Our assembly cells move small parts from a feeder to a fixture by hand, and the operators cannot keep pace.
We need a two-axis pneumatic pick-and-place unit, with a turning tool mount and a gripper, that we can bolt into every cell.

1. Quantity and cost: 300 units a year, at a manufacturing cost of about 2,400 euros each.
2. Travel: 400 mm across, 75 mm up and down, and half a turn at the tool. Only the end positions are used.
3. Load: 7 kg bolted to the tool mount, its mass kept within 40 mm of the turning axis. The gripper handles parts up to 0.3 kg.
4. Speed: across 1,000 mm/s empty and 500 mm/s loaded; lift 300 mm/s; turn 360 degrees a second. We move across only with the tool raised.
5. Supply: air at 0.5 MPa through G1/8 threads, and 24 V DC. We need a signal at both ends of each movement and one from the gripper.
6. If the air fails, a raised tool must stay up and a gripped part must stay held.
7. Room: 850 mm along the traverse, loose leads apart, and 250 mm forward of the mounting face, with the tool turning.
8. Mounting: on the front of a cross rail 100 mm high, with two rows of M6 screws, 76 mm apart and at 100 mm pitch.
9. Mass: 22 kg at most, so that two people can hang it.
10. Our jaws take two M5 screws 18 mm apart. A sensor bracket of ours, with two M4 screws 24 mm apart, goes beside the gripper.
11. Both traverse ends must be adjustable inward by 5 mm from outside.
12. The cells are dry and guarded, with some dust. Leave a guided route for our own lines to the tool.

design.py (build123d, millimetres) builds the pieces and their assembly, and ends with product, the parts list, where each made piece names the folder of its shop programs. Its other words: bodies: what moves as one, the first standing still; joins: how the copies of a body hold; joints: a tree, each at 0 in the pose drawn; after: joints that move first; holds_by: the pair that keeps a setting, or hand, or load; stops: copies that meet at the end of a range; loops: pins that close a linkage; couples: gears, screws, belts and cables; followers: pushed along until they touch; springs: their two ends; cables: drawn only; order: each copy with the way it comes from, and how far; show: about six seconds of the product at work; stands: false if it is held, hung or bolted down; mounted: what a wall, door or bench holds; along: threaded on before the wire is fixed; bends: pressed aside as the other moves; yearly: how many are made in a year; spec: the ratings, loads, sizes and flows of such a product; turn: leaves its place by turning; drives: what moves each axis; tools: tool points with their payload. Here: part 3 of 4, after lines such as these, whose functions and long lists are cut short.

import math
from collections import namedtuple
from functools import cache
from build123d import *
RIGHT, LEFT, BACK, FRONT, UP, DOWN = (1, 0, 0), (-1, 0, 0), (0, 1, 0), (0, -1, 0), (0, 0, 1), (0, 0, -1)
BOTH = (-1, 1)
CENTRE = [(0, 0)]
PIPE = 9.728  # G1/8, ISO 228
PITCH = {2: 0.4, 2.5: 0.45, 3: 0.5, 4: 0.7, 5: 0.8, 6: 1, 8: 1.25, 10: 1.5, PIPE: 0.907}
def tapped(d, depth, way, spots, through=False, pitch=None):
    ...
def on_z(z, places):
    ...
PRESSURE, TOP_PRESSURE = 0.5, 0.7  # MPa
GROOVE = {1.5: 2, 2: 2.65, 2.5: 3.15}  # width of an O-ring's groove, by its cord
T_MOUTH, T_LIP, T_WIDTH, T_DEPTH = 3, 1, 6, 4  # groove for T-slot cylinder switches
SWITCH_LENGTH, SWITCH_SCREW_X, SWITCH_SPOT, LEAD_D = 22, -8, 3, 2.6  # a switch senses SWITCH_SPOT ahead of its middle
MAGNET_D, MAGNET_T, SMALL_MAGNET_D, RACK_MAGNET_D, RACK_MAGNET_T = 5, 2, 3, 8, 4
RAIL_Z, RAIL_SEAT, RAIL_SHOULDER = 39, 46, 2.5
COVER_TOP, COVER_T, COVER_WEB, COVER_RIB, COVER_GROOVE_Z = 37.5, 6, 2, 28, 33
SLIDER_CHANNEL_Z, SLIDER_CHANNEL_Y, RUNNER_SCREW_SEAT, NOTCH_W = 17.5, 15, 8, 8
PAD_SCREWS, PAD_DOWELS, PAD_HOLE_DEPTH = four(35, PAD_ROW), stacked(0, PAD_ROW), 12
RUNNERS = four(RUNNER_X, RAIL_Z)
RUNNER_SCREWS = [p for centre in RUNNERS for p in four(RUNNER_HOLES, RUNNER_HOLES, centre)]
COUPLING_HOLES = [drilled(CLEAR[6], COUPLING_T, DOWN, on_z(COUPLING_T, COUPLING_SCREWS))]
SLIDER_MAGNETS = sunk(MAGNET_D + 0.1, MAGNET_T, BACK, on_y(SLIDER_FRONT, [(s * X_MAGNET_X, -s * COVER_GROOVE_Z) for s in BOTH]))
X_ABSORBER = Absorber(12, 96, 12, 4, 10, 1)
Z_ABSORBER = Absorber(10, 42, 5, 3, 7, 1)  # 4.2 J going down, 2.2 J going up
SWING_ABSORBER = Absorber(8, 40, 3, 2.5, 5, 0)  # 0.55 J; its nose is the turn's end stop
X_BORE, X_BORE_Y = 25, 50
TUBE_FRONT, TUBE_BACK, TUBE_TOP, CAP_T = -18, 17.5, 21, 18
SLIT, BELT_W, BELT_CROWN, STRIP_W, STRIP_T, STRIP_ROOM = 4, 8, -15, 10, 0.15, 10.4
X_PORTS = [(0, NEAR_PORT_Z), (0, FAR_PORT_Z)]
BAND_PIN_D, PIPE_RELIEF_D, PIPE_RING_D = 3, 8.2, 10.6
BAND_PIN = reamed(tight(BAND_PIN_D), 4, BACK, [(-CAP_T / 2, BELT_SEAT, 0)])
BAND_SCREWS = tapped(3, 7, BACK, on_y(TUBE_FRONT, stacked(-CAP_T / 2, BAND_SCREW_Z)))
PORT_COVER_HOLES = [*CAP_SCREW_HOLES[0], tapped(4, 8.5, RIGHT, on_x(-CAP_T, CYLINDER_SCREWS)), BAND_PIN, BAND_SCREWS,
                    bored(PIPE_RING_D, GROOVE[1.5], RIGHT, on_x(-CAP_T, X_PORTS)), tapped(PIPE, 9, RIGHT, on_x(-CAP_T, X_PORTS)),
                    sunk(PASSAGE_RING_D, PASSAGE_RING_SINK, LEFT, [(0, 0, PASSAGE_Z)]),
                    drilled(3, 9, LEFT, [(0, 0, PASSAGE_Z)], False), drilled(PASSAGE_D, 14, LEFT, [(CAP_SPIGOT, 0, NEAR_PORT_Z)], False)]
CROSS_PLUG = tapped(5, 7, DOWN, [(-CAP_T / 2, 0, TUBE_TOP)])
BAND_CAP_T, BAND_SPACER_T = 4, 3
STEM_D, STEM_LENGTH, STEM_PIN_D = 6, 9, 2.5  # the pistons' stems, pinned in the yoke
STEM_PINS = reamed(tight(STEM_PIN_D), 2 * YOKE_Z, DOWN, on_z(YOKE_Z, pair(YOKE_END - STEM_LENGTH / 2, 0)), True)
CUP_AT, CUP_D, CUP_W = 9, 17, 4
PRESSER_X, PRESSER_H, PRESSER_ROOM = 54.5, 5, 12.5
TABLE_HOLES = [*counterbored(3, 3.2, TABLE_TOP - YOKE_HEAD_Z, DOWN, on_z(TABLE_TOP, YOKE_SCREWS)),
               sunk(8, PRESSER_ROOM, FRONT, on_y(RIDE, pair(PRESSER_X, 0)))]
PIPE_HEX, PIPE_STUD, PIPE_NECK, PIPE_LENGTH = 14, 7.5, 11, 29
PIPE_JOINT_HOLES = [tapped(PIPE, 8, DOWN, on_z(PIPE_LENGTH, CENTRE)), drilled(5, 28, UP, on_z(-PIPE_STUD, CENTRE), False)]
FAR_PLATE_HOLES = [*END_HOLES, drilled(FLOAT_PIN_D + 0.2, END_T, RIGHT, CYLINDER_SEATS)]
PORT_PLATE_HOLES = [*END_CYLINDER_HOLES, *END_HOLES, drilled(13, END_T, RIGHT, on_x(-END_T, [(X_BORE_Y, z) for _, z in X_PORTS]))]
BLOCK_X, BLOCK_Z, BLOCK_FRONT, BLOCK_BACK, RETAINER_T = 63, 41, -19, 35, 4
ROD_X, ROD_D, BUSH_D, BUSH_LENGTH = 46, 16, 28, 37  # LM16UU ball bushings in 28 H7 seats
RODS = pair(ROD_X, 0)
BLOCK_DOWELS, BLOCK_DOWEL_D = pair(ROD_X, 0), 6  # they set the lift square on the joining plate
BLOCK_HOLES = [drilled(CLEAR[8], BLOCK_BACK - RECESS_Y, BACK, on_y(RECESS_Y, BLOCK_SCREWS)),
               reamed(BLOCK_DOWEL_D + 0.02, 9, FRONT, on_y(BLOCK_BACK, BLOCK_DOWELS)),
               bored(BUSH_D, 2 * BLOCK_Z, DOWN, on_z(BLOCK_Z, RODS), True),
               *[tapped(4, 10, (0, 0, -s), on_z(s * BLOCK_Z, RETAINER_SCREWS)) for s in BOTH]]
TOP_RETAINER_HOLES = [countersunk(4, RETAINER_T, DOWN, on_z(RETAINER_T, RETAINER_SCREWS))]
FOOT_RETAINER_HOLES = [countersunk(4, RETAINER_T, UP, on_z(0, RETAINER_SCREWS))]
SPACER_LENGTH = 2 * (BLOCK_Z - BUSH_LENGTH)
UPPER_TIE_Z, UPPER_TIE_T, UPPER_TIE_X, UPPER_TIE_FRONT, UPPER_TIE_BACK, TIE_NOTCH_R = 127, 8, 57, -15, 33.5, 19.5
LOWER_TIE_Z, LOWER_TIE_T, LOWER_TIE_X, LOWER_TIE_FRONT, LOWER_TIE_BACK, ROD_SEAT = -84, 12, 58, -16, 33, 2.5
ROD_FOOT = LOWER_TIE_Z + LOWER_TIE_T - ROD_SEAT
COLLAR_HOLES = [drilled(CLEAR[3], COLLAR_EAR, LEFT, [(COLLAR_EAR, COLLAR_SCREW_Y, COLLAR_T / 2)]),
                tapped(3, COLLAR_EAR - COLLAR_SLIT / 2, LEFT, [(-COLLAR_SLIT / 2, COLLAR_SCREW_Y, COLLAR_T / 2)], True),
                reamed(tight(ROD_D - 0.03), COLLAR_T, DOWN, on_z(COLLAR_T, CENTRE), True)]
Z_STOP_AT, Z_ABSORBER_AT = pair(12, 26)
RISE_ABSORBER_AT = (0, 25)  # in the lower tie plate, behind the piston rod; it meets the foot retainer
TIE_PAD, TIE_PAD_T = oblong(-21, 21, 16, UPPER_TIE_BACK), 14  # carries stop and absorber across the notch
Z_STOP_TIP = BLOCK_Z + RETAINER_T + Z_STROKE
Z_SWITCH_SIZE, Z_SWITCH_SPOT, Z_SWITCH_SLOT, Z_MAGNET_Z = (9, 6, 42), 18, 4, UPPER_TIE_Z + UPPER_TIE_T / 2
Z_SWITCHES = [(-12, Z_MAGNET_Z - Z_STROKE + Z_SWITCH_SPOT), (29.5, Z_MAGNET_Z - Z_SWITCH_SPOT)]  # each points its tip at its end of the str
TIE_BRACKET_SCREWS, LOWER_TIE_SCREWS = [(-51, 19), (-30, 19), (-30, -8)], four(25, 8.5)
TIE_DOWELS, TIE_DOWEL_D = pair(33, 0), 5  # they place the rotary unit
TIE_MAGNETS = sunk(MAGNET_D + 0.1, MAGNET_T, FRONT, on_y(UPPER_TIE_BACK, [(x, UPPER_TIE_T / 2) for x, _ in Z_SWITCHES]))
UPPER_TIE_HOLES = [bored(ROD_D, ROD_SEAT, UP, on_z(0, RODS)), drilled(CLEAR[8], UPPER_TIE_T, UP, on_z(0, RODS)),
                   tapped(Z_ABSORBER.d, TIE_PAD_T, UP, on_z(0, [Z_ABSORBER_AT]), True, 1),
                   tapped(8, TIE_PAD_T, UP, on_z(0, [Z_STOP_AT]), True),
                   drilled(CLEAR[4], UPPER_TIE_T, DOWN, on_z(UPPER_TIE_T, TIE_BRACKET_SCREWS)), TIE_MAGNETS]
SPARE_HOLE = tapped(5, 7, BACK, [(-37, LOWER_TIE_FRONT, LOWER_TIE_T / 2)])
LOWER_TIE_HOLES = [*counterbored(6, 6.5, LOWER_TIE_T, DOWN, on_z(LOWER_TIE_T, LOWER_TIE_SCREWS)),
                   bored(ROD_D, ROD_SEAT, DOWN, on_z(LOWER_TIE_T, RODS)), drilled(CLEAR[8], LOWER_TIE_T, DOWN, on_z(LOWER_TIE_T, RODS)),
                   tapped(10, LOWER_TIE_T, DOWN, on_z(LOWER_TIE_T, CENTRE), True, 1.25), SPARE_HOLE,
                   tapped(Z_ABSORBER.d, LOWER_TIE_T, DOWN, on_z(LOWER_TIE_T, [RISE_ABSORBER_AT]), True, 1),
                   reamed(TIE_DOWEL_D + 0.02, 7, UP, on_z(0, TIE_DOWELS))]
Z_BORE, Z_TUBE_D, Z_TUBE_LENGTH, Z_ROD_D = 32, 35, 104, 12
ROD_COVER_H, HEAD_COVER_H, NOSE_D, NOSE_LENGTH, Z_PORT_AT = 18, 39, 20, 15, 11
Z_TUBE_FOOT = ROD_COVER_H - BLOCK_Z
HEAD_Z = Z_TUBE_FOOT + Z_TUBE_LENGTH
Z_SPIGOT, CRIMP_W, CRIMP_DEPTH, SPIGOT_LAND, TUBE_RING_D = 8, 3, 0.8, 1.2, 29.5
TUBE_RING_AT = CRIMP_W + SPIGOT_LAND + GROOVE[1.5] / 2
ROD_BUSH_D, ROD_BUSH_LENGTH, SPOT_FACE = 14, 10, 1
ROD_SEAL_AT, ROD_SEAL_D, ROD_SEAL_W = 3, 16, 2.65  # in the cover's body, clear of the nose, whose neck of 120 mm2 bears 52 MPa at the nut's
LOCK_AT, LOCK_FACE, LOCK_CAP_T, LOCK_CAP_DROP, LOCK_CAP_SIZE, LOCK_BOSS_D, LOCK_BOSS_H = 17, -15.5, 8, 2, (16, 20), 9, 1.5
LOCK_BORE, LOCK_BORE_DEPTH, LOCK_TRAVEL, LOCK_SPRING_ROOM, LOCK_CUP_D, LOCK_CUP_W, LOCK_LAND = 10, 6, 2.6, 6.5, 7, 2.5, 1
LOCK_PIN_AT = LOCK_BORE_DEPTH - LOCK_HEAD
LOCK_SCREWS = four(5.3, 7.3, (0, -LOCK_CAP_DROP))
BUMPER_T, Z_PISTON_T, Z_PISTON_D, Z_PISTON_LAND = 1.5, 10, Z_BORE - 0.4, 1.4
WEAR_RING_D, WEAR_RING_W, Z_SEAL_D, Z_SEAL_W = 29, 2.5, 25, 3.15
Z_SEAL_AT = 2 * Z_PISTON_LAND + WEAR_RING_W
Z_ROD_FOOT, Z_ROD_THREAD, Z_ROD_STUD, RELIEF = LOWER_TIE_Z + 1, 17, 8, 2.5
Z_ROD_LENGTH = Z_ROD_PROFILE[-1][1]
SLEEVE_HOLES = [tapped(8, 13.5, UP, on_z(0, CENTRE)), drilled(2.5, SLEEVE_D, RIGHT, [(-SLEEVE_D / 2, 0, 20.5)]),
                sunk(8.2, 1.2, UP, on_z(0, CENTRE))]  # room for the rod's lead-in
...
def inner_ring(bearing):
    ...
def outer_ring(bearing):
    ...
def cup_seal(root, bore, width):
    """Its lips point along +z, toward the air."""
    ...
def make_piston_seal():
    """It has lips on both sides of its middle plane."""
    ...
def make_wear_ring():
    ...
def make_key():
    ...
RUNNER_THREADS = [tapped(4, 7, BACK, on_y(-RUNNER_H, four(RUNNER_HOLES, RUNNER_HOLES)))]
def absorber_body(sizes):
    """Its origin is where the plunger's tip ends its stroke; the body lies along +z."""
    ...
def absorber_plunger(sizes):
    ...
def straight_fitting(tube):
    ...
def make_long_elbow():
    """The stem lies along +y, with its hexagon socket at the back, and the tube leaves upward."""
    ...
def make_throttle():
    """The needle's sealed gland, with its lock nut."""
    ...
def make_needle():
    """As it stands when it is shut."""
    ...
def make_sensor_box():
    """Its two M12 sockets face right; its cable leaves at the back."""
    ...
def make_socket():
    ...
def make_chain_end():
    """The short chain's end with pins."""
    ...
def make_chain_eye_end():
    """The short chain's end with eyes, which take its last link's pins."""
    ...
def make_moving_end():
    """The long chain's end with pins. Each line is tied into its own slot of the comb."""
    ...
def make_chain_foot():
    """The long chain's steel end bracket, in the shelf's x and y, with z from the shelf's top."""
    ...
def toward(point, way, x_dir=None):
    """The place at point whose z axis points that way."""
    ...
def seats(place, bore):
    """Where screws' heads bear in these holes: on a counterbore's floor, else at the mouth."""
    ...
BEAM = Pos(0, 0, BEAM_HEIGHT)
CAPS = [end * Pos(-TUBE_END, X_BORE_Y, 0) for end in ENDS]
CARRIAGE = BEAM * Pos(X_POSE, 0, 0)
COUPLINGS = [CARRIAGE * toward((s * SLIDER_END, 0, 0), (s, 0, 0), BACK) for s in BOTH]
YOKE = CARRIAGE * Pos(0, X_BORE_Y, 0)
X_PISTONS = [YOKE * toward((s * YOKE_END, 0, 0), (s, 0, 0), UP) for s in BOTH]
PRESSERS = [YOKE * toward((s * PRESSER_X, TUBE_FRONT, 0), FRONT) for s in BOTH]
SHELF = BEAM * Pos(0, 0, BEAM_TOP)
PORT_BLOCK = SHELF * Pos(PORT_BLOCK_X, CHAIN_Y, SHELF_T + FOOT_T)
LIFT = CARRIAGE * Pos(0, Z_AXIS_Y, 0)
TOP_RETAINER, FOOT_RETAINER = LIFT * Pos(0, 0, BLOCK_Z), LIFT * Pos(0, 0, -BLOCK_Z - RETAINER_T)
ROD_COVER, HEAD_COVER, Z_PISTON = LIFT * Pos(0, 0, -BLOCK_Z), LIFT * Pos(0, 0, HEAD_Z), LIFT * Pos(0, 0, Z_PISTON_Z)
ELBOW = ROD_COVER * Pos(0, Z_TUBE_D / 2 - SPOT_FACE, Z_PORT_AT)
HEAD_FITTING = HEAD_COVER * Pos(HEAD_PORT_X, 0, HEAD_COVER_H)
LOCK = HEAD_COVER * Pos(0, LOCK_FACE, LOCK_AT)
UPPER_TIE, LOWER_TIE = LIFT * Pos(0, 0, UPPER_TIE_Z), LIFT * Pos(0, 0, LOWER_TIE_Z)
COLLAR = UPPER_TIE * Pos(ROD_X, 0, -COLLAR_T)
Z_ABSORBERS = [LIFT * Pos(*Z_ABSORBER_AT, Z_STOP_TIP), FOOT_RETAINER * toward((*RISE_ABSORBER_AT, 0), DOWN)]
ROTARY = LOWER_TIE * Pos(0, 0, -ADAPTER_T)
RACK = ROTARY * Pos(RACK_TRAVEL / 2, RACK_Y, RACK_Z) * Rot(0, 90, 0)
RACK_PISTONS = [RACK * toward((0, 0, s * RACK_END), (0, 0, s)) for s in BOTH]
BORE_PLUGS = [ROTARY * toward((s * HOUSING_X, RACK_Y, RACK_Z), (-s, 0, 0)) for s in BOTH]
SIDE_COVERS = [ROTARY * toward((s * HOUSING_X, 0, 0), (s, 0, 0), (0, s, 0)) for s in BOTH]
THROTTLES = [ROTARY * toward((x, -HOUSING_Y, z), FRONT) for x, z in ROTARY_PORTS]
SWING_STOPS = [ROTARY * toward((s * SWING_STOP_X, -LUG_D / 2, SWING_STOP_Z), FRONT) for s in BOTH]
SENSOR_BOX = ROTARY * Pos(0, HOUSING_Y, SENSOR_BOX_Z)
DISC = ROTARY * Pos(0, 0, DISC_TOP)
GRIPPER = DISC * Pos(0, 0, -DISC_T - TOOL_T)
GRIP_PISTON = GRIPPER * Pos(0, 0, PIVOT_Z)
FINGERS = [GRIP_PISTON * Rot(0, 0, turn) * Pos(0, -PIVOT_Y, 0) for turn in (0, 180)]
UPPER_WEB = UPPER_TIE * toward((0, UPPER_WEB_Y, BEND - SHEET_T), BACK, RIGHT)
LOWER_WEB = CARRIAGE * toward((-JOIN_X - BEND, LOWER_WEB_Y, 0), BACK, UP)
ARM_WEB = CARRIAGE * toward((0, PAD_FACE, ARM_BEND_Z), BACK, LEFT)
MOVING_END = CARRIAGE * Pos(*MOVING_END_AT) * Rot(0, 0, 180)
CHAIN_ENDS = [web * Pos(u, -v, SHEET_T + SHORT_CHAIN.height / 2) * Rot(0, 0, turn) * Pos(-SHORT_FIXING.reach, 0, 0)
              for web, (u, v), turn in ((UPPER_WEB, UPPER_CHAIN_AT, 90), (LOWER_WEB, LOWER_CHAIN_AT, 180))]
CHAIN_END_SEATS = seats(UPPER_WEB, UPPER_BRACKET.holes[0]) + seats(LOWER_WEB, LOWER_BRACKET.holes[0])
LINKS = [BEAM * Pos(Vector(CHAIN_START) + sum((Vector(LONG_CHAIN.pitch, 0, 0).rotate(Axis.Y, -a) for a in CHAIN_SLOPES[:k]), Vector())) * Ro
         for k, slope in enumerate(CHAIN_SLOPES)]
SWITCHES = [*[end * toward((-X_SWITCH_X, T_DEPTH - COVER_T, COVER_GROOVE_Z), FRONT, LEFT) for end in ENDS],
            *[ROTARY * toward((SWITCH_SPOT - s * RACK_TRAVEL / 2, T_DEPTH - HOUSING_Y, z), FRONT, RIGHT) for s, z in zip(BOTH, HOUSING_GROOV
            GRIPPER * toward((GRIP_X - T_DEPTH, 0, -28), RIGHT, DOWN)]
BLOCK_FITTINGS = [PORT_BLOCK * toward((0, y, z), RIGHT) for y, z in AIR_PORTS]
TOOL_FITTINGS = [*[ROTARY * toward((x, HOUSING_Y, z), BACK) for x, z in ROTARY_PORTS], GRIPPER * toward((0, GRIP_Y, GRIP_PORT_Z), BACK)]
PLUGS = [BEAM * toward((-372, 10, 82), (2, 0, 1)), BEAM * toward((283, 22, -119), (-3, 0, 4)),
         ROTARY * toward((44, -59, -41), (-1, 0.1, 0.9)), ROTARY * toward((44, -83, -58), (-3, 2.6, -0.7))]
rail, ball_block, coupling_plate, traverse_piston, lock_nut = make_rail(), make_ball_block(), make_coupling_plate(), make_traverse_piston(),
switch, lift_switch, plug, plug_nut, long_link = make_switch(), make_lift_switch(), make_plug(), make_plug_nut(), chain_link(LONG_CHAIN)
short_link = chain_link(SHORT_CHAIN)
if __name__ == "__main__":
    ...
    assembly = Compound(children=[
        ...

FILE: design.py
        *[cap * toward((-CAP_T / 2, TUBE_FRONT + STRIP_T, 0), BACK, RIGHT) * make_belt_spacer() for cap in CAPS],  # Belt spacer
        *[seat * Pos(0, 0, -BAND_PIN.depth) * dowel(BAND_PIN_D, 12) for cap in CAPS for seat in seats(cap, BAND_PIN)],  # Belt pin
        *[cap * toward((-CAP_T / 2, TUBE_FRONT, 0), FRONT, RIGHT) * make_belt_cap() for cap in CAPS],  # Belt cap
        *[seat * Pos(0, 0, BAND_CAP_T) * cap_screw(3, 10) for cap in CAPS for seat in seats(cap, BAND_SCREWS)],  # Belt cap screw
        *[CAPS[0] * toward((-CAP_T, y, z), LEFT, BACK) * make_pipe_joint() for y, z in X_PORTS],  # Pipe joint
        *[CAPS[0] * toward((GROOVE[1.5] / 2 - CAP_T, y, z), LEFT) * o_ring(8, 1.5) for y, z in X_PORTS],  # Pipe O-ring
        YOKE * make_yoke(),  # Yoke-1
        *[place * traverse_piston for place in X_PISTONS],  # Traverse piston
        *[seat * Pos(0, 0, -STEM_PINS.depth) * dowel(STEM_PIN_D, 16) for seat in seats(YOKE, STEM_PINS)],  # Piston pin
        *[place * Pos(0, 0, CUP_AT) * cup_seal(CUP_D, X_BORE, CUP_W) for place in X_PISTONS],  # Cup seal
        YOKE * make_cylinder_table(),  # Cylinder table-1
        *[seat * cap_screw(3, 8) for seat in seats(YOKE, TABLE_HOLES[0])],  # Yoke screw
        YOKE * toward((0, TUBE_FRONT, 0), FRONT, RIGHT) * make_wiper(),  # Wiper-1
        *[place * make_strip_presser() for place in PRESSERS],  # Strip presser
        *[place * Pos(0, 0, PRESSER_H) * make_presser_spring() for place in PRESSERS],  # Presser spring
        CARRIAGE * make_slider(),  # Slider-1
        *[CARRIAGE * Pos(x, RAIL_SEAT, z) * Rot(0, 180 * (x < 0), 0) * ball_block for x, z in RUNNERS],  # Ball block
        *[CARRIAGE * toward((x, RUNNER_SCREW_SEAT, z), FRONT) * cap_screw(4, 20) for x, z in RUNNER_SCREWS],  # Ball block screw
        *[place * coupling_plate for place in COUPLINGS],  # Coupling plate
        *[seat * cap_screw(6, 16) for place in COUPLINGS for seat in seats(place, COUPLING_HOLES[0])],  # Coupling screw
        *[CARRIAGE * toward((x, DUCT_FLOOR, z), BACK) * dowel(8, 16) for x, z in PAD_DOWELS],  # Slider dowel
        CARRIAGE * make_joining_plate(),  # Joining plate-1
        *[seat * cap_screw(6, 16) for seat in seats(CARRIAGE, JOIN_HOLES[0])],  # Joining screw
        *[seat * Pos(0, 0, -JOIN_DOWELS.depth) * dowel(BLOCK_DOWEL_D, 16) for seat in seats(CARRIAGE, JOIN_DOWELS)],  # Block dowel
        LIFT * make_guide_block(),  # Guide block-1
        *[seat * cap_screw(8, 55) for seat in seats(LIFT, BLOCK_HOLES[0])],  # Guide block screw
        *[LIFT * Pos(x, y, z) * ring(ROD_D, BUSH_D, BUSH_LENGTH) for z in (-BLOCK_Z, BLOCK_Z - BUSH_LENGTH) for x, y in RODS],  # Ball bushing
        *[LIFT * Pos(x, y, -SPACER_LENGTH / 2) * make_bush_spacer() for x, y in RODS],  # Bush spacer
        TOP_RETAINER * make_top_retainer(),  # Top retainer-1
        FOOT_RETAINER * make_foot_retainer(),  # Foot retainer-1
        *[seat * sunk_screw(4, 12) for seat in seats(FOOT_RETAINER, FOOT_RETAINER_HOLES[0]) + seats(TOP_RETAINER, TOP_RETAINER_HOLES[0])],  # Retainer screw
        ROD_COVER * make_rod_cover(),  # Rod cover-1
        ROD_COVER * Pos(0, 0, -NOSE_LENGTH) * ring(Z_ROD_D, ROD_BUSH_D, ROD_BUSH_LENGTH),  # Rod bush-1
        ROD_COVER * Pos(0, 0, ROD_SEAL_AT) * cup_seal(Z_ROD_D - 0.1, ROD_SEAL_D, ROD_SEAL_W),  # Rod seal-1
        FOOT_RETAINER * toward((0, 0, 0), DOWN, BACK) * hex_nut(NOSE_D),  # Nose nut-1
        LIFT * Pos(0, 0, Z_TUBE_FOOT) * make_lift_tube(),  # Lift tube-1
        *[LIFT * Pos(0, 0, z) * o_ring(TUBE_RING_D, 1.5) for z in (Z_TUBE_FOOT + TUBE_RING_AT, HEAD_Z - TUBE_RING_AT)],  # Tube O-ring
        HEAD_COVER * make_head_cover(),  # Head cover-1
        LOCK * toward((0, LOCK_PIN_AT, 0), BACK) * make_lock_pin(),  # Lock pin-1
        LOCK * toward((0, LOCK_PIN_AT + LOCK_LAND, 0), BACK) * cup_seal(LOCK_CUP_D, LOCK_BORE, LOCK_CUP_W),  # Lock cup seal-1
        LOCK * toward((0, -LOCK_SPRING_ROOM, 0), BACK) * make_lock_spring(),  # Lock spring-1
        LOCK * make_lock_cap(),  # Lock cap-1
        *[LOCK * toward((x, -LOCK_CAP_T, z), FRONT) * cap_screw(2.5, 12) for x, z in LOCK_SCREWS],  # Lock cap screw
        LIFT * Pos(0, 0, Z_ROD_FOOT) * make_piston_rod(),  # Piston rod-1
        Z_PISTON * make_lift_piston(),  # Lift piston-1
        Z_PISTON * Pos(0, 0, Z_SEAL_AT + Z_SEAL_W / 2) * make_piston_seal(),  # Piston seal-1
        Z_PISTON * Pos(0, 0, Z_PISTON_LAND) * make_wear_ring(),  # Wear ring-1
        Z_PISTON * Pos(0, 0, Z_PISTON_T - GROOVE[1.5] / 2) * o_ring(8, 1.5),  # Stud O-ring-1
        Z_PISTON * Pos(0, 0, Z_PISTON_T) * make_bumper(),  # Bumper-1
        Z_PISTON * Pos(0, 0, Z_PISTON_T) * make_lock_sleeve(),  # Lock sleeve-1
        LOWER_TIE * Pos(0, 0, LOWER_TIE_T) * hex_nut(10),  # Rod nut-1
        *[LIFT * Pos(x, y, ROD_FOOT) * make_guide_rod() for x, y in RODS],  # Guide rod
        COLLAR * make_rod_collar(),  # Rod collar-1
        *[seat * cap_screw(3, 16) for seat in seats(COLLAR, COLLAR_HOLES[0])],  # Collar screw
        LOWER_TIE * make_lower_tie_plate(),  # Lower tie plate-1
        UPPER_TIE * make_upper_tie_plate(),  # Upper tie plate-1
        *[tie * toward((x, y, z), way) * cap_screw(8, 20) for tie, z, way in ((LOWER_TIE, 0, DOWN), (UPPER_TIE, UPPER_TIE_T, UP)) for x, y in RODS],  # Guide rod screw
        LIFT * Pos(*Z_STOP_AT, Z_STOP_TIP + 30) * set_screw(8, 30),  # Lift stop-1
        UPPER_TIE * Pos(*Z_STOP_AT, TIE_PAD_T) * hex_nut(8),  # Lift stop nut-1
        *[place * absorber_body(Z_ABSORBER) for place in Z_ABSORBERS],  # Lift absorber
        *[place * Pos(0, 0, pressed) * absorber_plunger(Z_ABSORBER) for place, pressed in zip(Z_ABSORBERS, (0, Z_ABSORBER.stroke))],  # Lift absorber plunger
        *[place * hex_nut(10) for place in (UPPER_TIE * Pos(*Z_ABSORBER_AT, TIE_PAD_T), LOWER_TIE * Pos(*RISE_ABSORBER_AT, LOWER_TIE_T))],  # Lift absorber nut
        ROTARY * make_rotary_adapter(),  # Rotary adapter-1
        *[seat * Pos(0, 0, -ADAPTER_DOWELS.depth) * dowel(TIE_DOWEL_D, 12) for seat in seats(ROTARY, ADAPTER_DOWELS)],  # Adapter dowel
        *[seat * cap_screw(6, 16) for seat in seats(LOWER_TIE, LOWER_TIE_HOLES[0])],  # Tie plate screw
        ROTARY * make_rotary_housing(),  # Rotary housing-1
        *[seat * cap_screw(5, 14) for seat in seats(ROTARY, ADAPTER_HOLES[0])],  # Adapter screw
        ROTARY * Pos(0, 0, LOWER_BEARING.z) * outer_ring(LOWER_BEARING),  # Lower bearing outer ring-1
        ROTARY * Pos(0, 0, LOWER_BEARING.z) * inner_ring(LOWER_BEARING),  # Lower bearing inner ring-1
        ROTARY * Pos(0, 0, UPPER_BEARING.z) * outer_ring(UPPER_BEARING),  # Upper bearing outer ring-1
        ROTARY * Pos(0, 0, UPPER_BEARING.z) * inner_ring(UPPER_BEARING),  # Upper bearing inner ring-1
        RACK * make_rack(),  # Rack-1
        *[place * make_rack_piston() for place in RACK_PISTONS],  # Rack piston
        *[place * Pos(0, 0, RACK_LAND + GROOVE[2] / 2) * o_ring(RACK_RING_D, 2) for place in RACK_PISTONS],  # Rack O-ring
        *[place * make_bore_plug() for place in BORE_PLUGS],  # Bore plug
        *[place * Pos(0, 0, PLUG_FLANGE_T + PLUG_LAND + GROOVE[1.5] / 2) * o_ring(PLUG_RING_D, 1.5) for place in BORE_PLUGS],  # Plug O-ring
        *[place * make_side_cover() for place in SIDE_COVERS],  # Side cover
        *[seat * sunk_screw(3, 8) for place in SIDE_COVERS for seat in seats(place, SIDE_COVER_HOLES[0])],  # Side cover screw
        *[seat * set_screw(4, 5) for seat in seats(ROTARY, RISERS)],  # Riser plug
        *[place * make_throttle() for place in THROTTLES],  # Throttle
        *[place * Pos(0, 0, NEEDLE_SET) * make_needle() for place in THROTTLES],  # Throttle needle
        *[place * absorber_body(SWING_ABSORBER) for place in SWING_STOPS],  # Swing stop
        *[place * Pos(0, 0, pressed) * absorber_plunger(SWING_ABSORBER) for place, pressed in zip(SWING_STOPS, (SWING_ABSORBER.stroke, 0))],  # Swing stop plunger
        *[ROTARY * toward((s * SWING_STOP_X, -HOUSING_Y, SWING_STOP_Z), FRONT, RIGHT) * hex_nut(8) for s in BOTH],  # Swing stop nut
        ROTARY * make_pinion_shaft(),  # Pinion shaft-1
        ROTARY * Pos(KEY_FLOOR, 0, KEY_Z) * make_key(),  # Key-1
        DISC * make_rotary_table(),  # Rotary table-1
        ROTARY * toward((-LUG_REACH, 0, SWING_STOP_Z), RIGHT) * dowel(LUG_D, LUG_LENGTH),  # Stop lug-1
        DISC * toward((0, 0, WASHER_SEAT), DOWN) * ring(5.3, 15, 2),  # Shaft washer-1
        DISC * toward((0, 0, WASHER_SEAT - 2), DOWN) * cap_screw(5, 12),  # Shaft screw-1
        GRIPPER * make_tool_plate(),  # Tool plate-1
        *[GRIPPER * Pos(x, y, TOOL_T - 6) * dowel(5, 12) for x, y in TOOL_DOWELS],  # Tool dowel
        *[GRIPPER * toward((x, y, 0), DOWN) * cap_screw(6, 20) for x, y in TOOL_SCREWS],  # Tool plate screw
        GRIPPER * make_gripper_body(),  # Gripper body-1
        *[seat * cap_screw(4, 12) for seat in seats(GRIPPER, TOOL_HOLES[0])],  # Gripper screw
        GRIPPER * make_gripper_plug(),  # Gripper plug-1
        GRIPPER * Pos(0, 0, -PLUG_FLANGE_T - PLUG_LAND - GROOVE[2] / 2) * o_ring(GRIP_PLUG_RING_D, 2),  # Gripper plug O-ring-1
        GRIP_PISTON * make_gripper_piston(),  # Gripper piston-1
        GRIP_PISTON * Pos(0, 0, GRIP_PISTON_FOOT + GRIP_PISTON_T - GRIP_RING_LAND - GROOVE[2] / 2) * o_ring(GRIP_RING_D, 2),  # Gripper O-ring-1
        GRIPPER * Pos(0, 0, -GRIP_BORE_DEPTH) * make_gripper_spring(),  # Gripper spring-1
        GRIP_PISTON * toward((-5.9, 0, 0), RIGHT) * dowel(ROLLER_D, 11.8),  # Needle roller-1
        *[place * make_finger() for place in FINGERS],  # Finger
        *[place * toward((-13, 0, 0), RIGHT) * dowel(PIVOT_D, 26) for place in FINGERS],  # Pivot pin
        SHELF * make_chain_shelf(),  # Chain shelf-1
        *[seat * cap_screw(4, 10) for seat in seats(SHELF, SHELF_HOLES[0])],  # Shelf screw
        SHELF * Pos(0, 0, SHELF_T) * make_chain_foot(),  # Chain foot-1
        *[SHELF * Pos(x, y, SHELF_T + FOOT_T) * button_screw(5, 10) for x, y in FOOT_SCREWS[:2]],  # Chain foot screw
        *[place * long_link for place in LINKS],  # Chain link
        ARM_WEB * make_chain_arm(),  # Chain arm-1
        *[seat * button_screw(5, 12) for seat in seats(ARM_WEB, CHAIN_ARM.holes[0])],  # Chain arm screw
        CARRIAGE * Pos(0, 0, BAR_Z) * make_chain_bar(),  # Chain bar-1
        *[CARRIAGE * toward((x, y, BAR_Z - SHEET_T), DOWN) * button_screw(4, 8) for x, y in BAR_SCREWS],  # Chain bar screw
        MOVING_END * make_moving_end(),  # Moving end-1
        *[CARRIAGE * Pos(x, y, BAR_Z + BAR_T + CHAIN_END_T) * button_screw(5, 8) for x, y in MOVING_END_SCREWS],  # Moving end screw
        UPPER_WEB * make_upper_bracket(),  # Upper bracket-1
        *[UPPER_TIE * Pos(x, y, UPPER_TIE_T) * button_screw(4, 12) for x, y in TIE_BRACKET_SCREWS],  # Upper bracket screw
        LOWER_WEB * make_lower_bracket(),  # Lower bracket-1
        *[seat * Pos(0, 0, SHEET_T) * button_screw(4, 12) for seat in seats(CARRIAGE, JOIN_HOLES[-1])],  # Lower bracket screw
        CHAIN_ENDS[0] * make_chain_eye_end(),  # Chain eye end-1
        CHAIN_ENDS[1] * make_chain_end(),  # Chain end-1
        *[seat * button_screw(3, 12) for seat in CHAIN_END_SEATS],  # Chain end screw
        *[seat * toward((0, 0, -SHEET_T - CHAIN_END_T), DOWN) * lock_nut for seat in CHAIN_END_SEATS],  # Chain end nut
        *[CHAIN_ENDS[1] * Pos(-k * SHORT_CHAIN.pitch, 0, 0) * short_link for k in range(1, SHORT_LINKS + 1)],  # Short chain link
        PORT_BLOCK * make_port_block(),  # Port block-1
        *[seat * cap_screw(5, 45) for seat in seats(PORT_BLOCK, PORT_BLOCK_HOLES[0])],  # Port block screw
        PORT_BLOCK * toward((-PORT_BLOCK_T, *SOCKET_PORT), LEFT) * make_socket(),  # Socket-1
        *[place * straight_fitting(4) for place in BLOCK_FITTINGS[:3] + TOOL_FITTINGS],  # Small fitting
        *[place * straight_fitting(6) for place in [*BLOCK_FITTINGS[3:], HEAD_FITTING]],  # Large fitting
        ELBOW * make_long_elbow(),  # Elbow fitting-1
        *[place * set_screw(5, 5) for place in [*seats(CAPS[1], CROSS_PLUG), ROD_COVER * toward((0, 0.3 - Z_TUBE_D / 2, Z_PORT_AT), FRONT), *seats(LOWER_TIE, SPARE_HOLE)]],  # Screw plug
        *[place * switch for place in SWITCHES],  # Cylinder switch
        *[place * Pos(SWITCH_SCREW_X, 0, T_DEPTH) * set_screw(2, 4) for place in SWITCHES],  # Switch screw
        *[CARRIAGE * Pos(x, DUCT_FLOOR, z) * lift_switch for x, z in Z_SWITCHES],  # Lift switch
        *[CARRIAGE * toward((x, DUCT_FLOOR - 3, z), FRONT) * cap_screw(3, 8) for x, z in Z_SWITCHES],  # Lift switch screw
        *[seat * magnet(MAGNET_D) for seat in seats(CARRIAGE, SLIDER_MAGNETS) + seats(UPPER_TIE, TIE_MAGNETS)],  # Magnet
        *[seat * magnet(RACK_MAGNET_D, RACK_MAGNET_T) for seat in seats(RACK, RACK_HOLES[0])],  # Rack magnet
        *[seat * magnet(SMALL_MAGNET_D) for seat in seats(GRIP_PISTON, GRIP_PISTON_HOLES[0])],  # Small magnet
        *[place * plug for place in PLUGS],  # Lead plug
        *[place * plug_nut for place in PLUGS],  # Lead plug nut
        SENSOR_BOX * make_sensor_box(),  # Sensor box-1
        *[SENSOR_BOX * toward((x, SENSOR_BOX_SIZE[1], z), BACK) * cap_screw(4, 25) for x, z in SENSOR_BOX_SCREWS],  # Sensor box screw
    ])


# ---------------------------------------------------------------- the product
def copies(name, last, first=1):
    return [f"{name}-{k}" for k in range(first, last + 1)]


def spot(place, x=0, y=0, z=0):
    return [round(v, 3) for v in (place * Pos(x, y, z)).position]


def via(body, place, point, way):
    """A point of a cable and its heading there, both given in that place's coordinates."""
    heading = ((place * Pos(*way)).position - place.position).normalized()
    return [body, spot(place, *point), [round(v, 3) for v in heading]]


def put(names, way=None, travel=40):
    step = {"put": [names] if isinstance(names, str) else names}
    return {**step, "from": way, "travel": travel} if way else step


def group(name, *steps):
    return {"group": name, "steps": list(steps)}


def female(holes):
    return [{"male": False, "d": b.d, "pitch": b.pitch, "from": s, "to": list(Vector(s) + Vector(b.way) * b.depth)}
            for b in holes if b.kind == "tap" for s in b.spots]


def male(d, z0, z1, pitch=None):
    return [{"male": True, "d": d, "pitch": pitch or PITCH[d], "from": [0, 0, z0], "to": [0, 0, z1]}]


def unit(name, material, finish, grams, threads=()):
    return {"bought": name, "material": material, "finish": finish, "grams": grams, **({"threads": threads} if threads else {})}


def thrust(bore, rod=0, pressure=PRESSURE):
    return round(pressure * math.pi * (bore ** 2 - rod ** 2) / 4)


def spring_force(sizes, squeezed):
    rate = 79300 * sizes.wire ** 4 / (8 * (sizes.outer - sizes.wire) ** 3 * sizes.coils)
    return round(rate * (sizes.free - sizes.fitted + squeezed))


PLATE_ALLOY, EXTRUDED, MILD, ACETAL = "aluminium 6061-T6", "aluminium 6063-T6", "mild steel S235", "acetal (POM)"
ALLOY_STEEL, STAINLESS = "alloy steel 42CrMo4", "stainless steel 303"

MADE = {  # (material, finish): pieces
    (EXTRUDED, "aluminium"): ["Frame", "Front cover", "Slit tube", "Rotary housing", "Gripper body"],
    (PLATE_ALLOY, "aluminium"): ["Port end plate", "Far end plate", "Slider", "Chain shelf", "Port block", "Port cover", "Far cover", "Yoke", "Cylinder table",
                                 "Joining plate", "Guide block", "Bush spacer", "Upper tie plate", "Lower tie plate", "Rod cover", "Head cover", "Lift piston",
                                 "Lock cap", "Rotary adapter", "Side cover", "Bore plug", "Rotary table", "Gripper plug"],
    (MILD, "zinc steel"): ["Coupling plate", "Belt spacer", "Top retainer", "Foot retainer", "Rod collar"],
    ("structural steel S355", "zinc steel"): ["Upper bracket", "Lower bracket", "Chain arm"],  # S355MC, for cold forming
    (MILD, "blackened steel"): ["Chain bar", "Tool plate"],
    (ACETAL, "white plastic"): ["Traverse piston", "Strip presser"],
    (ACETAL, "black plastic"): ["Wiper", "Belt cap"],
    ("brass C360", "nickel"): ["Pipe joint"],
    ("brass C360", "brass"): ["Rack piston"],
    ("bearing steel 100Cr6", "chrome"): ["Guide rod"],
    ("steel C45", "chrome"): ["Piston rod"],
    ("stainless steel 304", "stainless steel"): ["Lift tube"],
    (STAINLESS, "stainless steel"): ["Rack", "Gripper piston"],
    (ALLOY_STEEL, "steel"): ["Lock sleeve", "Lock pin", "Pinion shaft", "Finger"],
    ("spring steel", "steel"): ["Gripper spring", "Lock spring", "Presser spring"],
    ("rubber NBR", "black rubber"): ["Bumper"],
}
BLACK_FASTENERS = {
    "ISO4762 M2.5x12": ["Lock cap screw"], "ISO4762 M3x8": ["Cover screw", "Yoke screw", "Lift switch screw"], "ISO4762 M3x10": ["Belt cap screw"], "ISO4762 M3x16": ["Collar screw"],
    "ISO4762 M4x10": ["Shelf screw"], "ISO4762 M4x12": ["Cylinder screw", "Gripper screw"],
    "ISO4762 M4x16": ["Rail screw"], "ISO4762 M4x20": ["Ball block screw"], "ISO4762 M4x25": ["Tube screw", "Sensor box screw"],
    "ISO4762 M5x12": ["Shaft screw"], "ISO4762 M5x14": ["Adapter screw"], "ISO4762 M5x45": ["Port block screw"],
    "ISO4762 M6x16": ["End screw", "Coupling screw", "Joining screw", "Tie plate screw"], "ISO4762 M6x20": ["Tool plate screw"],
    "ISO4762 M8x20": ["Guide rod screw"], "ISO4762 M8x25": ["End bolt"], "ISO4762 M8x55": ["Guide block screw"],
    "ISO7380 M3x12": ["Chain end screw"], "ISO7380 M4x8": ["Chain bar screw"], "ISO7380 M4x12": ["Lower bracket screw", "Upper bracket screw"],
    "ISO7380 M5x8": ["Moving end screw"], "ISO7380 M5x10": ["Chain foot screw"], "ISO7380 M5x12": ["Chain arm screw"],
    "ISO10642 M3x8": ["Side cover screw"], "ISO10642 M4x12": ["Retainer screw"],
    "ISO4026 M2x4": ["Switch screw"], "ISO4026 M8x30": ["Lift stop"],
    "ISO4026 M10x55": ["Stop bolt"], "ISO4035 M8": ["Lift stop nut"], "ISO4035 M8x1": ["Swing stop nut"], "ISO4035 M20x1.5": ["Nose nut"],
}
STANDARD = {
    "Chain end nut": "ISO10511 M3", "Stop nut": "ISO4032 M10", "Absorber nut": "ISO4035 M12x1", "Lift absorber nut": "ISO4035 M10x1", "Rod nut": "ISO4035 M10x1.25",
    "Piston pin": "ISO2338 2.5x16", "Belt pin": "ISO2338 3x12", "Tool dowel": "ISO2338 5x12", "Slider dowel": "ISO2338 8x16",
    "Cylinder pin": "ISO2338 4x16", "Adapter dowel": "ISO2338 5x12", "Block dowel": "ISO2338 6x16",
    "Lower bearing outer ring": "BEARING 6902", "Lower bearing inner ring": "BEARING 6902",
    "Upper bearing outer ring": "BEARING 6002", "Upper bearing inner ring": "BEARING 6002",
    "Small magnet": "MAGNET 3x2", "Magnet": "MAGNET 5x2", "Rack magnet": "MAGNET 8x4",
    "Cover O-ring": "ORING 22x2", "Passage O-ring": "ORING 4x1.5", "Tube O-ring": "ORING 29.5x1.5",
    "Pipe O-ring": "ORING 8x1.5", "Stud O-ring": "ORING 8x1.5", "Rack O-ring": "ORING 16.5x2",
    "Plug O-ring": "ORING 19.5x1.5", "Gripper plug O-ring": "ORING 22x2", "Gripper O-ring": "ORING 21.5x2",
}
GUIDE = "linear guide size 15, rail 560 long with two ball blocks"
X_DAMPER, Z_DAMPER = "shock absorber M12x1, 10 mm stroke, 12 J, spring return", "shock absorber M10x1, 7 mm stroke, 5.9 J, spring return"
SWING_DAMPER = "shock absorber M8x1 with fixed stop, for swivel drives, 5 mm stroke, 1 J, spring return"
NEEDLE_VALVE, LEAD_PLUG = "screw-in needle throttle G1/8 with stem seal and lock nut, for a 2.5 seat", "M12 cable plug, four poles"
pieces = {
    **{name: {"folder": name.lower().replace(" ", "_"), "material": material, "finish": finish} for (material, finish), names in MADE.items() for name in names},
    **{name: {"bought": size, "finish": "blackened steel"} for size, names in BLACK_FASTENERS.items() for name in names},
    **{name: {"bought": size} for name, size in STANDARD.items()},
    "Stand nut": unit("square nut DIN 557 M6", "steel", "zinc steel", 3, female([tapped(6, 5, UP, on_z(0, CENTRE))])),
    "Shelf nut": unit("square nut DIN 557 M4", "steel", "zinc steel", 1, female([tapped(4, 3.2, UP, on_z(0, CENTRE))])),
    "Shaft washer": unit("thick washer DIN 7349 M5, 200 HV", "steel", "zinc steel", 2.4),
    "Stop lug": unit("hardened dowel pin ISO 8734 8x22", "steel", "steel", 8.6),
    "Pivot pin": unit("hardened dowel pin ISO 8734 5x26", "steel", "steel", 4),
    "Riser plug": unit("hexagon socket plug M4x5, coated with thread sealant", "steel", "blackened steel", 0.4, male(4, 0, -5)),
    "Screw plug": unit("hexagon socket plug M5x5, coated with thread sealant", "steel", "blackened steel", 0.6, male(5, 0, -5)),
    "Swing stop": unit(SWING_DAMPER, "steel", "blackened steel", 12, male(SWING_ABSORBER.d, 0, SWING_ABSORBER.length, 1)),
    "Swing stop plunger": unit(SWING_DAMPER, "steel", "chrome", 0.6),
    "Key": unit("parallel key DIN 6885 A 4x4x14", "steel", "steel", 1.6),
    "Needle roller": unit("needle roller DIN 5402 4x11.8", "steel", "steel", 1.2),
    "Rail": unit(GUIDE, "steel", "steel", 670),
    "Ball block": unit(GUIDE, "steel", "steel", 150, female(RUNNER_THREADS)),
    "Ball bushing": unit("linear ball bushing LM16UU 16x28x37", "steel", "steel", 70),
    "Rod bush": unit("wrapped PTFE-lined bush 12x14x10", "bronze", "bronze", 3),
    "Absorber": unit(X_DAMPER, "steel", "blackened steel", 70, male(X_ABSORBER.d, 1, 1 + X_ABSORBER.length, 1)),
    "Absorber plunger": unit(X_DAMPER, "steel", "chrome", 3),
    "Lift absorber": unit(Z_DAMPER, "steel", "blackened steel", 25, male(Z_ABSORBER.d, 1, 1 + Z_ABSORBER.length, 1)),
    "Lift absorber plunger": unit(Z_DAMPER, "steel", "chrome", 1),
    "Seal belt": unit("urethane seal belt with snap bead, for a 25 mm slit cylinder", "TPU", "#d8c890 rubber", 10),
    "Dust strip": {**unit("stainless dust strip 10 x 0.15", "stainless spring steel 301", "stainless steel", 7), "flexible": True},
    "Cup seal": unit("pneumatic piston cup seal 25x17 NBR", "rubber NBR", "black rubber", 1),
    "Lock cup seal": unit("pneumatic piston cup seal 10x7 NBR", "rubber NBR", "black rubber", 0.08),
    "Rod seal": unit("pneumatic rod lip seal 12x16 NBR", "rubber NBR", "black rubber", 0.2),
    "Piston seal": unit("pneumatic double-lip piston seal 32x25 NBR", "rubber NBR", "black rubber", 0.8),
    "Wear ring": {**unit("split piston wear ring 32x29x2.4", ACETAL, "white plastic", 0.5), "flexible": True},
    "Throttle": unit(NEEDLE_VALVE, "brass", "nickel", 14, male(PIPE, 0, -6) + female([tapped(NEEDLE_STEM, 15.5, UP, on_z(-6, CENTRE), pitch=NEEDLE_PITCH)])),
    "Throttle needle": unit(NEEDLE_VALVE, "brass", "nickel", 4, male(NEEDLE_STEM, -12, 12, NEEDLE_PITCH)),
    "Small fitting": unit("push-in fitting M5 for 4 mm tube", "brass", "nickel", 4, male(5, 0, -4)),
    "Large fitting": unit("push-in fitting M5 for 6 mm tube", "brass", "nickel", 6, male(5, 0, -4)),
    "Elbow fitting": unit("long swivel push-in elbow M5 for 6 mm tube, with hexagon socket", "brass", "nickel", 10,
                          [{"male": True, "d": 5, "pitch": PITCH[5], "from": [0, 0, 0], "to": [0, -4, 0]}]),
    "Cylinder switch": unit("magnetic T-slot cylinder sensor, two-wire, 24 V 20 mA", "PBT-GF30", "grey plastic", 1,
                            female([tapped(2, T_DEPTH - 0.2, DOWN, [(SWITCH_SCREW_X, 0, T_DEPTH)])])),
    "Lift switch": unit("magnetic block sensor with slotted fixing, two-wire, 24 V 20 mA", "PBT-GF30", "black plastic", 4),
    "Lead plug": unit(LEAD_PLUG, "PVC", "#d9d6cc plastic", 5),
    "Lead plug nut": unit(LEAD_PLUG, "brass", "nickel", 7),
    "Sensor box": unit("passive distributor with two M12 sockets and a four-core cable, 24 V 2 A", "PBT-GF30", "black plastic", 45),
    "Socket": unit("M12 panel connector, eight poles, M12x1 fixing thread", "brass", "nickel", 12, male(12, 0, -6, 1)),
    "Chain link": unit("cable chain link, 45 pitch, 25 x 58 inside, R50", "PA6-GF30", "black plastic", 40),
    "Chain foot": unit("steel end bracket for the 45 pitch cable chain", "steel", "zinc steel", 85),
    "Short chain link": unit("cable chain link, 35 pitch, 20 x 50 inside, R37", "PA6-GF30", "black plastic", 24),
    "Chain end": unit("end link with pins for the 35 pitch cable chain", "PA6-GF30", "black plastic", 20),
    "Chain eye end": unit("end link with eyes for the 35 pitch cable chain", "PA6-GF30", "black plastic", 17),
    "Moving end": unit("end link with pins and tie comb for the 45 pitch cable chain", "PA6-GF30", "black plastic", 45),
}
pieces["Lift tube"]["set"] = True
pieces["Pipe joint"]["threads"] = male(PIPE, -GROOVE[1.5], -PIPE_STUD) + female(PIPE_JOINT_HOLES)
pieces["Rack piston"]["threads"] = male(5, -RACK_STUD, -RACK_RELIEF)
pieces["Piston rod"]["threads"] = male(10, 0, Z_ROD_THREAD, 1.25) + male(8, Z_ROD_LENGTH - Z_ROD_STUD, Z_ROD_LENGTH)
for name, holes in {"Port end plate": PORT_PLATE_HOLES, "Far end plate": FAR_PLATE_HOLES, "Port cover": PORT_COVER_HOLES, "Lock sleeve": SLEEVE_HOLES,
                    "Lower tie plate": LOWER_TIE_HOLES, "Upper tie plate": UPPER_TIE_HOLES, "Rotary housing": HOUSING_HOLES, "Rack": RACK_HOLES}.items():
    pieces[name]["threads"] = female(holes)

FOLD_LINK, BAR_GAP_X, TUBE_BEND = 6, 36.5, 18
CHAIN_TOP = MOVING_END_AT[2] + LONG_CHAIN.height / 2
DUCT_LANES, CORD_LANE = (7.4, 11.6, 15.8), -5.25


def in_chain(line, port, start):
    """From the port block through the links and the comb, and back over the moving end."""
    y, bend, (x, _, z) = CHAIN_Y + line.lane, max(3 * line.d, 11), MOVING_END_AT
    fold, back, top = BAR_GAP_X - bend, behind(line), CHAIN_TOP + line.d / 2 + 1
    return [via("frame", PORT_BLOCK, (start, *port), RIGHT), via("frame", PORT_BLOCK, (FITTING_LENGTH + 6, *port), RIGHT),
            *[via("frame", link, (LONG_CHAIN.pitch / 3, line.lane, 0), RIGHT) for link in LINKS[1:FOLD_LINK]],
            via("frame", LINKS[FOLD_LINK], (fold, line.lane, 0), RIGHT), via("frame", LINKS[FOLD_LINK], (fold + bend, line.lane, bend), UP),
            via("frame", LINKS[FOLD_LINK], (fold, line.lane, 2 * bend), LEFT),
            via("carriage", CARRIAGE, (55, back + 10, 128), LEFT), via("carriage", CARRIAGE, (-20, back, z), LEFT),
            via("carriage", CARRIAGE, (x, y, z), LEFT), via("carriage", CARRIAGE, (x - 45, y, z), LEFT),
            via("carriage", CARRIAGE, (x - 45 - TUBE_BEND, y, z + TUBE_BEND), UP), via("carriage", CARRIAGE, (x - 45, y, z + 2 * TUBE_BEND), RIGHT),
            via("carriage", CARRIAGE, (x + 10, back, top), RIGHT)]


def behind(line):
    """Outside the links the lines lie close together, toward the chain's back."""
    return 62 + 0.8 * line.lane


def to_front(line, x, over=0):
    """Forward across the chain at x on the carriage, so much higher than the others where it crosses them."""
    y, top = behind(line), CHAIN_TOP + line.d / 2 + 1
    return [via("carriage", CARRIAGE, (x - TUBE_BEND, y, top + over), RIGHT), via("carriage", CARRIAGE, (x, y - TUBE_BEND, top + over), FRONT),
            via("carriage", CARRIAGE, (x, DUCT_Y + TUBE_BEND, top), FRONT)]


def down_duct(line, x, end, over=0):
    return [*to_front(line, x, over), via("carriage", CARRIAGE, (x, DUCT_Y, CHAIN_TOP + line.d / 2 + 1 - TUBE_BEND), DOWN), via("carriage", CARRIAGE, (x, DUCT_Y, end), DOWN)]


def hanging_loop(side, fitting):
    """Slack under the beam for the lift's stroke."""
    return [via("carriage", CARRIAGE, (10 + 25 * side, 18, JOIN_FOOT - 14), (side, 0.3, 0)), via("carriage", CARRIAGE, (side * THROTTLE_X, 45, JOIN_FOOT - 18), (0, 1, -0.3)),
            via("ram", fitting, (0, 0, 64), DOWN)]


def spiral(radius=20, centre=(8, 48), top=-82, pitch=41):
    """Two and a half open turns under the beam: slack for the lift's stroke and the gripper's half turn."""
    turns = [via("carriage" if a < 400 else "ram", CARRIAGE * Pos(*centre, top - pitch * a / 360) * Rot(0, 0, a), (radius, 0, 0), (0, 2 * math.pi * radius, -pitch))
             for a in range(0, 901, 90)]
    return [*turns, via("wrist", GRIPPER, (-18, GRIP_Y + FITTING_LENGTH + 22, GRIP_PORT_Z), (0.5, -1, 0))]


def tooling_tube(k, body, fitting, slack):
    line, x = TOOLING_TUBES[k], DUCT_LANES[k]
    return {"d": line.d, "finish": "black rubber", "through": [
        *in_chain(line, AIR_PORTS[k], FITTING_LENGTH - 8), *down_duct(line, x, JOIN_FOOT), via("carriage", CARRIAGE, (x, DUCT_Y + 14, JOIN_FOOT - 14), BACK), *slack,
        via(body, fitting, (0, 0, FITTING_LENGTH + 4), DOWN), via(body, fitting, (0, 0, FITTING_LENGTH - 8), DOWN)]}


def lead(*points):
    return {"d": LEAD_D, "finish": "#e2e0d8 rubber", "through": list(points)}


def from_switch(body, k):
    return via(body, SWITCHES[k], (SWITCH_LENGTH / 2, 0, 1.6), RIGHT)


def into_plug(body, k):
    return via(body, PLUGS[k], (0, 0, 0), UP)


def coiled(radius, y, first, last, step=90, sink=0.01):
    """Spare lead, wound round the right throttle from one angle to another."""
    way = 1 if last > first else -1
    return [via("ram", ROTARY, (53 + radius * math.cos(math.radians(a)), y - sink * abs(a - first), -54 + radius * math.sin(math.radians(a))),
                (-way * math.sin(math.radians(a)), 0, way * math.cos(math.radians(a)))) for a in range(first, last + way, step * way)]


def lift_lead(k):
    line, (x, z) = LIFT_LEADS[k], Z_SWITCHES[k]
    lane, end = x + 2 * LEAD_BEND * k, z + Z_SWITCH_SIZE[2] * (0.5 - k)
    start = in_chain(line, (SOCKET_PORT[0] - 2, SOCKET_PORT[1] + 1.6 - 3.2 * k), 6 - PORT_BLOCK_T)
    if k == 0:
        return lead(*start, *down_duct(line, lane, end))
    return lead(*start, *to_front(line, -9), via("carriage", CARRIAGE, (-9, -8, 190), DOWN), via("carriage", CARRIAGE, (15, -8, 165), RIGHT),
                via("carriage", CARRIAGE, (lane, DUCT_Y, JOIN_TAB), DOWN), via("carriage", CARRIAGE, (lane, DUCT_Y, end), DOWN),
                via("carriage", CARRIAGE, (x + LEAD_BEND, DUCT_Y, end - LEAD_BEND), LEFT), via("carriage", CARRIAGE, (x, DUCT_Y, end), UP))


def ram_cord():
    """The sensor box's cable goes up the duct beside the tubes, after a loop of slack for the lift's stroke."""
    x, depth = SENSOR_BOX_SCREWS[0][0], SENSOR_BOX_SIZE[1]
    return {"d": CORD_D, "finish": "grey rubber", "through": [
        *in_chain(RAM_CORD, (SOCKET_PORT[0] + 1.8, SOCKET_PORT[1]), 6 - PORT_BLOCK_T), *down_duct(RAM_CORD, CORD_LANE, 45),
        via("carriage", CARRIAGE, (x, DUCT_Y, 10), DOWN), via("carriage", CARRIAGE, (x, DUCT_Y, JOIN_FOOT - 8), DOWN),
        via("carriage", CARRIAGE, (x - 4, DUCT_Y + 16, JOIN_FOOT - 24), (-0.3, 1, 0)), via("carriage", CARRIAGE, (-30, 40, JOIN_FOOT - 26), BACK),
        via("carriage", CARRIAGE, (-30, 57, JOIN_FOOT - 43), DOWN), via("ram", SENSOR_BOX, (-30, depth + 39, 0), FRONT),
        via("ram", SENSOR_BOX, (x, depth + 6, 0), FRONT), via("ram", SENSOR_BOX, (x, depth - 5, 0), FRONT)]}


# Air, 0.4 to 0.5 MPa from the cabinet's soft-start and dump valve, which the stop button drops; the lock then holds the lift and the spring the fingers.
#   traverse: 5/2 valve, the two G1/8 pipe joints.  lift and lock: 5/2 valve, port block, two 6 mm tubes.
#   turn: 5/2 valve, port block, two 4 mm tubes, needle throttles.  grip: 3/2 valve, port block, one 4 mm tube.
#   The user's lines to traverse and lift end in meter-out throttles, which set their speeds. After a stop the lift is first fed
#   upward through the soft start, which takes the load off the lock pin. The unit works inside the machine's guard.
# 24 V DC, 0.14 A from the controller's fused inputs, 20 mA for each of seven two-wire switches; every lead has both cores.
#   traverse ends: lead plugs 1 and 2, on the beam.  lift ends: their two leads, poles 1 to 4 of the socket in the port block.
#   turn ends and gripper: lead plugs 3 and 4, the sensor box on the ram, its cable (one plus, three signals), poles 5 to 8.
cables = [
    tooling_tube(0, "ram", TOOL_FITTINGS[0], hanging_loop(-1, TOOL_FITTINGS[0])),
    tooling_tube(1, "wrist", TOOL_FITTINGS[2], spiral()),
    tooling_tube(2, "ram", TOOL_FITTINGS[1], hanging_loop(1, TOOL_FITTINGS[1])),
    {"d": 6, "finish": "white rubber", "through": [
        *in_chain(LIFT_TUBES[0], AIR_PORTS[3], FITTING_LENGTH - 8), *down_duct(LIFT_TUBES[0], 0, 14, over=5),
        via("carriage", ELBOW, (0, ELBOW_REACH, ELBOW_RISE + 1), DOWN), via("carriage", ELBOW, (0, ELBOW_REACH, ELBOW_RISE - 8), DOWN)]},
    {"d": 6, "finish": "white rubber", "through": [
        *in_chain(LIFT_TUBES[1], AIR_PORTS[4], FITTING_LENGTH - 8), *to_front(LIFT_TUBES[1], 22),
        via("carriage", CARRIAGE, (27, -18, 194), (0.7, -0.6, -1)), via("carriage", CARRIAGE, (41, -36, 173), (0, -0.9, -0.7)),
        via("carriage", CARRIAGE, (23, -54, 161), (-1, -0.2, -0.2)),
        via("carriage", HEAD_FITTING, (0, 0, FITTING_LENGTH + 4), DOWN), via("carriage", HEAD_FITTING, (0, 0, FITTING_LENGTH - 8), DOWN)]},
    lift_lead(0), lift_lead(1), ram_cord(),
    lead(from_switch("frame", 0), via("frame", BEAM, (-290, -7.6, COVER_GROOVE_Z), LEFT), via("frame", BEAM, (-342, 4, 37), (-1, 0.2, 0.1)),
         via("frame", BEAM, (-359, 10, 53), (-0.5, 0, 1)), via("frame", BEAM, (-395, 30, 68), (-1, 0, 0.1)),
         via("frame", BEAM, (-406, 19, 70), (0, -1, 0.1)), via("frame", BEAM, (-395, 8, 73), (1, 0, 0.3)), into_plug("frame", 0)),
    lead(from_switch("frame", 1), via("frame", BEAM, (284, -8.5, -34.5), (0.7, -0.45, -0.5)), via("frame", BEAM, (289, -11, -50), DOWN),
         via("frame", BEAM, (284, -5, -105), DOWN), via("frame", BEAM, (282, 2, -122), DOWN), via("frame", BEAM, (292, 5, -132), RIGHT),
         via("frame", BEAM, (302, 8, -122), UP), via("frame", BEAM, (292, 11, -112), LEFT), via("frame", BEAM, (284, 13, -124), (0.3, 0.2, -1)),
         via("frame", BEAM, (292, 20, -129), (0, 1, 0.3)), into_plug("frame", 1)),
    lead(from_switch("ram", 2), via("ram", ROTARY, (42, -41, -18), (1, -0.25, -0.6)), *coiled(17, -46, 45, -360, 45),
         via("ram", ROTARY, (66.5, -56, -66), (-0.4, -1, 0)), into_plug("ram", 2)),
    lead(from_switch("ram", 3), via("ram", ROTARY, (24, T_DEPTH - HOUSING_Y - 1.6, HOUSING_GROOVES[1]), RIGHT),
         via("ram", ROTARY, (38, -41, -25), (1, -0.2, -0.4)), *coiled(14, -46, 45, -360, 45),
         via("ram", ROTARY, (62, -55, -65), (-0.4, -1, 0)), into_plug("ram", 2)),
    # the gripper's lead lies coiled as it is shipped; in use its two turns hang free and give the 125 mm that the half turn takes
    lead(via("wrist", SWITCHES[4], (9, 0, T_DEPTH), (-0.8, 0, 1)), via("wrist", GRIPPER, (46, -29, -5), (0.5, -0.6, 0.8)),
         *coiled(15, -63, -45, 675), via("ram", ROTARY, (68, -81, -53), (-0.1, -1, 0.3)), via("ram", ROTARY, (57, -90, -54), (-1, 0.1, -0.25)), into_plug("ram", 3)),
]

order = [
    put("Frame-1"),
    *[put([f"Stand nut-{k}", f"Stand nut-{k + 6}"], RIGHT, 600) for k in range(1, 7)],
    *[put(nut, RIGHT, 320) for nut in copies("Shelf nut", 3)],
    put(copies("Rail", 2), FRONT, 60), put(copies("Rail screw", 20), FRONT, 70),
    group("shuttle", put("Yoke-1"), put("Traverse piston-1", LEFT), put("Traverse piston-2", RIGHT), put(copies("Piston pin", 2), UP), put("Cup seal-2", RIGHT)),
    group("port cover", put("Port cover-1"), put(["Cover O-ring-1", "Passage O-ring-1"], RIGHT)),
    group("far cover", put("Far cover-1"), put(["Cover O-ring-2", "Passage O-ring-2"], LEFT), put("Screw plug-1", DOWN), put(copies("Cylinder pin", 2), RIGHT)),
    group("table", put("Cylinder table-1"), put(copies("Presser spring", 2), BACK), put(copies("Strip presser", 2), BACK), put("Wiper-1", BACK)),
    group("rodless cylinder", put("Slit tube-1"), put("@shuttle", RIGHT, 300), {"put": ["Seal belt-1"], "in_place": "threaded"},
          put("Cup seal-1", LEFT, 300),  # the shuttle is pushed through until its bare piston stands out, takes this seal and goes back
          put("@port cover", LEFT), put(copies("Tube screw", 4), LEFT), put("@far cover", RIGHT), put(copies("Tube screw", 8, 5), RIGHT),
          put(copies("Belt pin", 2), FRONT), put(copies("Belt spacer", 2), FRONT), put("Dust strip-1", FRONT), put(copies("Belt cap", 2), FRONT), put(copies("Belt cap screw", 4), FRONT),
          put("@table", FRONT), put(copies("Yoke screw", 4), UP)),
    put("@rodless cylinder", FRONT, 90),
    group("slider", put("Slider-1"), put(copies("Ball block", 4), BACK), put(copies("Ball block screw", 16), FRONT),
          put(copies("Magnet", 2), FRONT)),
    put("@slider", RIGHT, 320), put(copies("Coupling plate", 2), FRONT), put(copies("Coupling screw", 2), LEFT, 25), put(copies("Coupling screw", 4, 3), RIGHT, 25),
    *[step for k, name, way in ((1, "Port end plate-1", LEFT), (2, "Far end plate-1", RIGHT)) for step in (
        put(name, way), put([copy for screw in ("End bolt", "End screw") for copy in copies(screw, 2 * k, 2 * k - 1)], way),
        put(f"Stop bolt-{k}", way), put(f"Stop nut-{k}", way), put([f"Absorber-{k}", f"Absorber plunger-{k}"], way, 50), put(f"Absorber nut-{k}", way, 90))],
    *[group(f"pipe joint {k}", put(f"Pipe joint-{k}"), put(f"Pipe O-ring-{k}", RIGHT)) for k in (1, 2)],
    put(copies("Cylinder screw", 2), LEFT), put("@pipe joint 1", LEFT), put("@pipe joint 2", LEFT),
    group("cover", put("Front cover-1"), put("Cylinder switch-1", LEFT, 60), put("Cylinder switch-2", RIGHT, 60), put(copies("Switch screw", 2), FRONT)),
    put("@cover", FRONT), put(copies("Cover screw", 4), FRONT),
    put("Chain shelf-1", UP), put(copies("Shelf screw", 3), UP), put("Chain foot-1", UP), put(copies("Chain foot screw", 2), UP),
    group("port block", put("Port block-1"), put("Socket-1", LEFT), put(copies("Small fitting", 3) + copies("Large fitting", 2), RIGHT)),
    put("@port block", UP), put(copies("Port block screw", 2), UP, 60),
    group("joining plate", put("Joining plate-1"), put(copies("Slider dowel", 2), BACK), put(copies("Block dowel", 2), FRONT),
          put(copies("Lift switch", 2), FRONT), put(copies("Lift switch screw", 2), FRONT),
          put("Chain arm-1", BACK), put(copies("Chain arm screw", 2), BACK), put("Chain bar-1", UP), put(copies("Chain bar screw", 2), DOWN),
          put("Moving end-1", UP), put(copies("Moving end screw", 4), UP), put("Lower bracket-1", LEFT), put(copies("Lower bracket screw", 2), LEFT),
          put("Chain end-1", BACK), put(copies("Chain end screw", 8, 5), FRONT), put(copies("Chain end nut", 8, 5), BACK)),
    put("@joining plate", FRONT), put(copies("Joining screw", 4), FRONT),
    group("piston", put("Piston rod-1"), put("Lift piston-1", UP), put("Stud O-ring-1", UP), put("Lock sleeve-1", UP),
          put("Piston seal-1", UP, 60), put("Wear ring-1", DOWN, 160), put("Bumper-1", UP, 50)),
    group("head", put("Head cover-1"), put("Tube O-ring-2", DOWN), put("Large fitting-3", UP)),
    group("lock pin", put("Lock pin-1"), put("Lock cup seal-1", FRONT)),
    group("lift cylinder", put("Rod cover-1"), put("Rod seal-1", UP), put("Rod bush-1", DOWN), put("Tube O-ring-1", UP), put("Screw plug-2", FRONT),
          put("@piston", UP, 90), put("Lift tube-1", UP, 140), put("@head", UP, 50),
          put("@lock pin", FRONT), put("Lock spring-1", FRONT), put("Lock cap-1", FRONT), put(copies("Lock cap screw", 4), FRONT)),
    group("upper tie", put("Upper tie plate-1"), put(copies("Magnet", 4, 3), BACK), put("Lift stop-1", UP), put("Lift stop nut-1", UP),
          put(["Lift absorber-1", "Lift absorber plunger-1"], UP), put("Lift absorber nut-1", UP, 60),
          put("Upper bracket-1", DOWN), put(copies("Upper bracket screw", 3), UP),
          put("Chain eye end-1", BACK), put(copies("Chain end screw", 4), FRONT), put(copies("Chain end nut", 4), BACK)),
    group("rack", put("Rack-1"), put("Rack magnet-1", FRONT)),
    group("left piston", put("Rack piston-1"), put("Rack O-ring-1", LEFT)), group("right piston", put("Rack piston-2"), put("Rack O-ring-2", RIGHT)),
    group("left plug", put("Bore plug-1"), put("Plug O-ring-1", RIGHT)), group("right plug", put("Bore plug-2"), put("Plug O-ring-2", LEFT)),
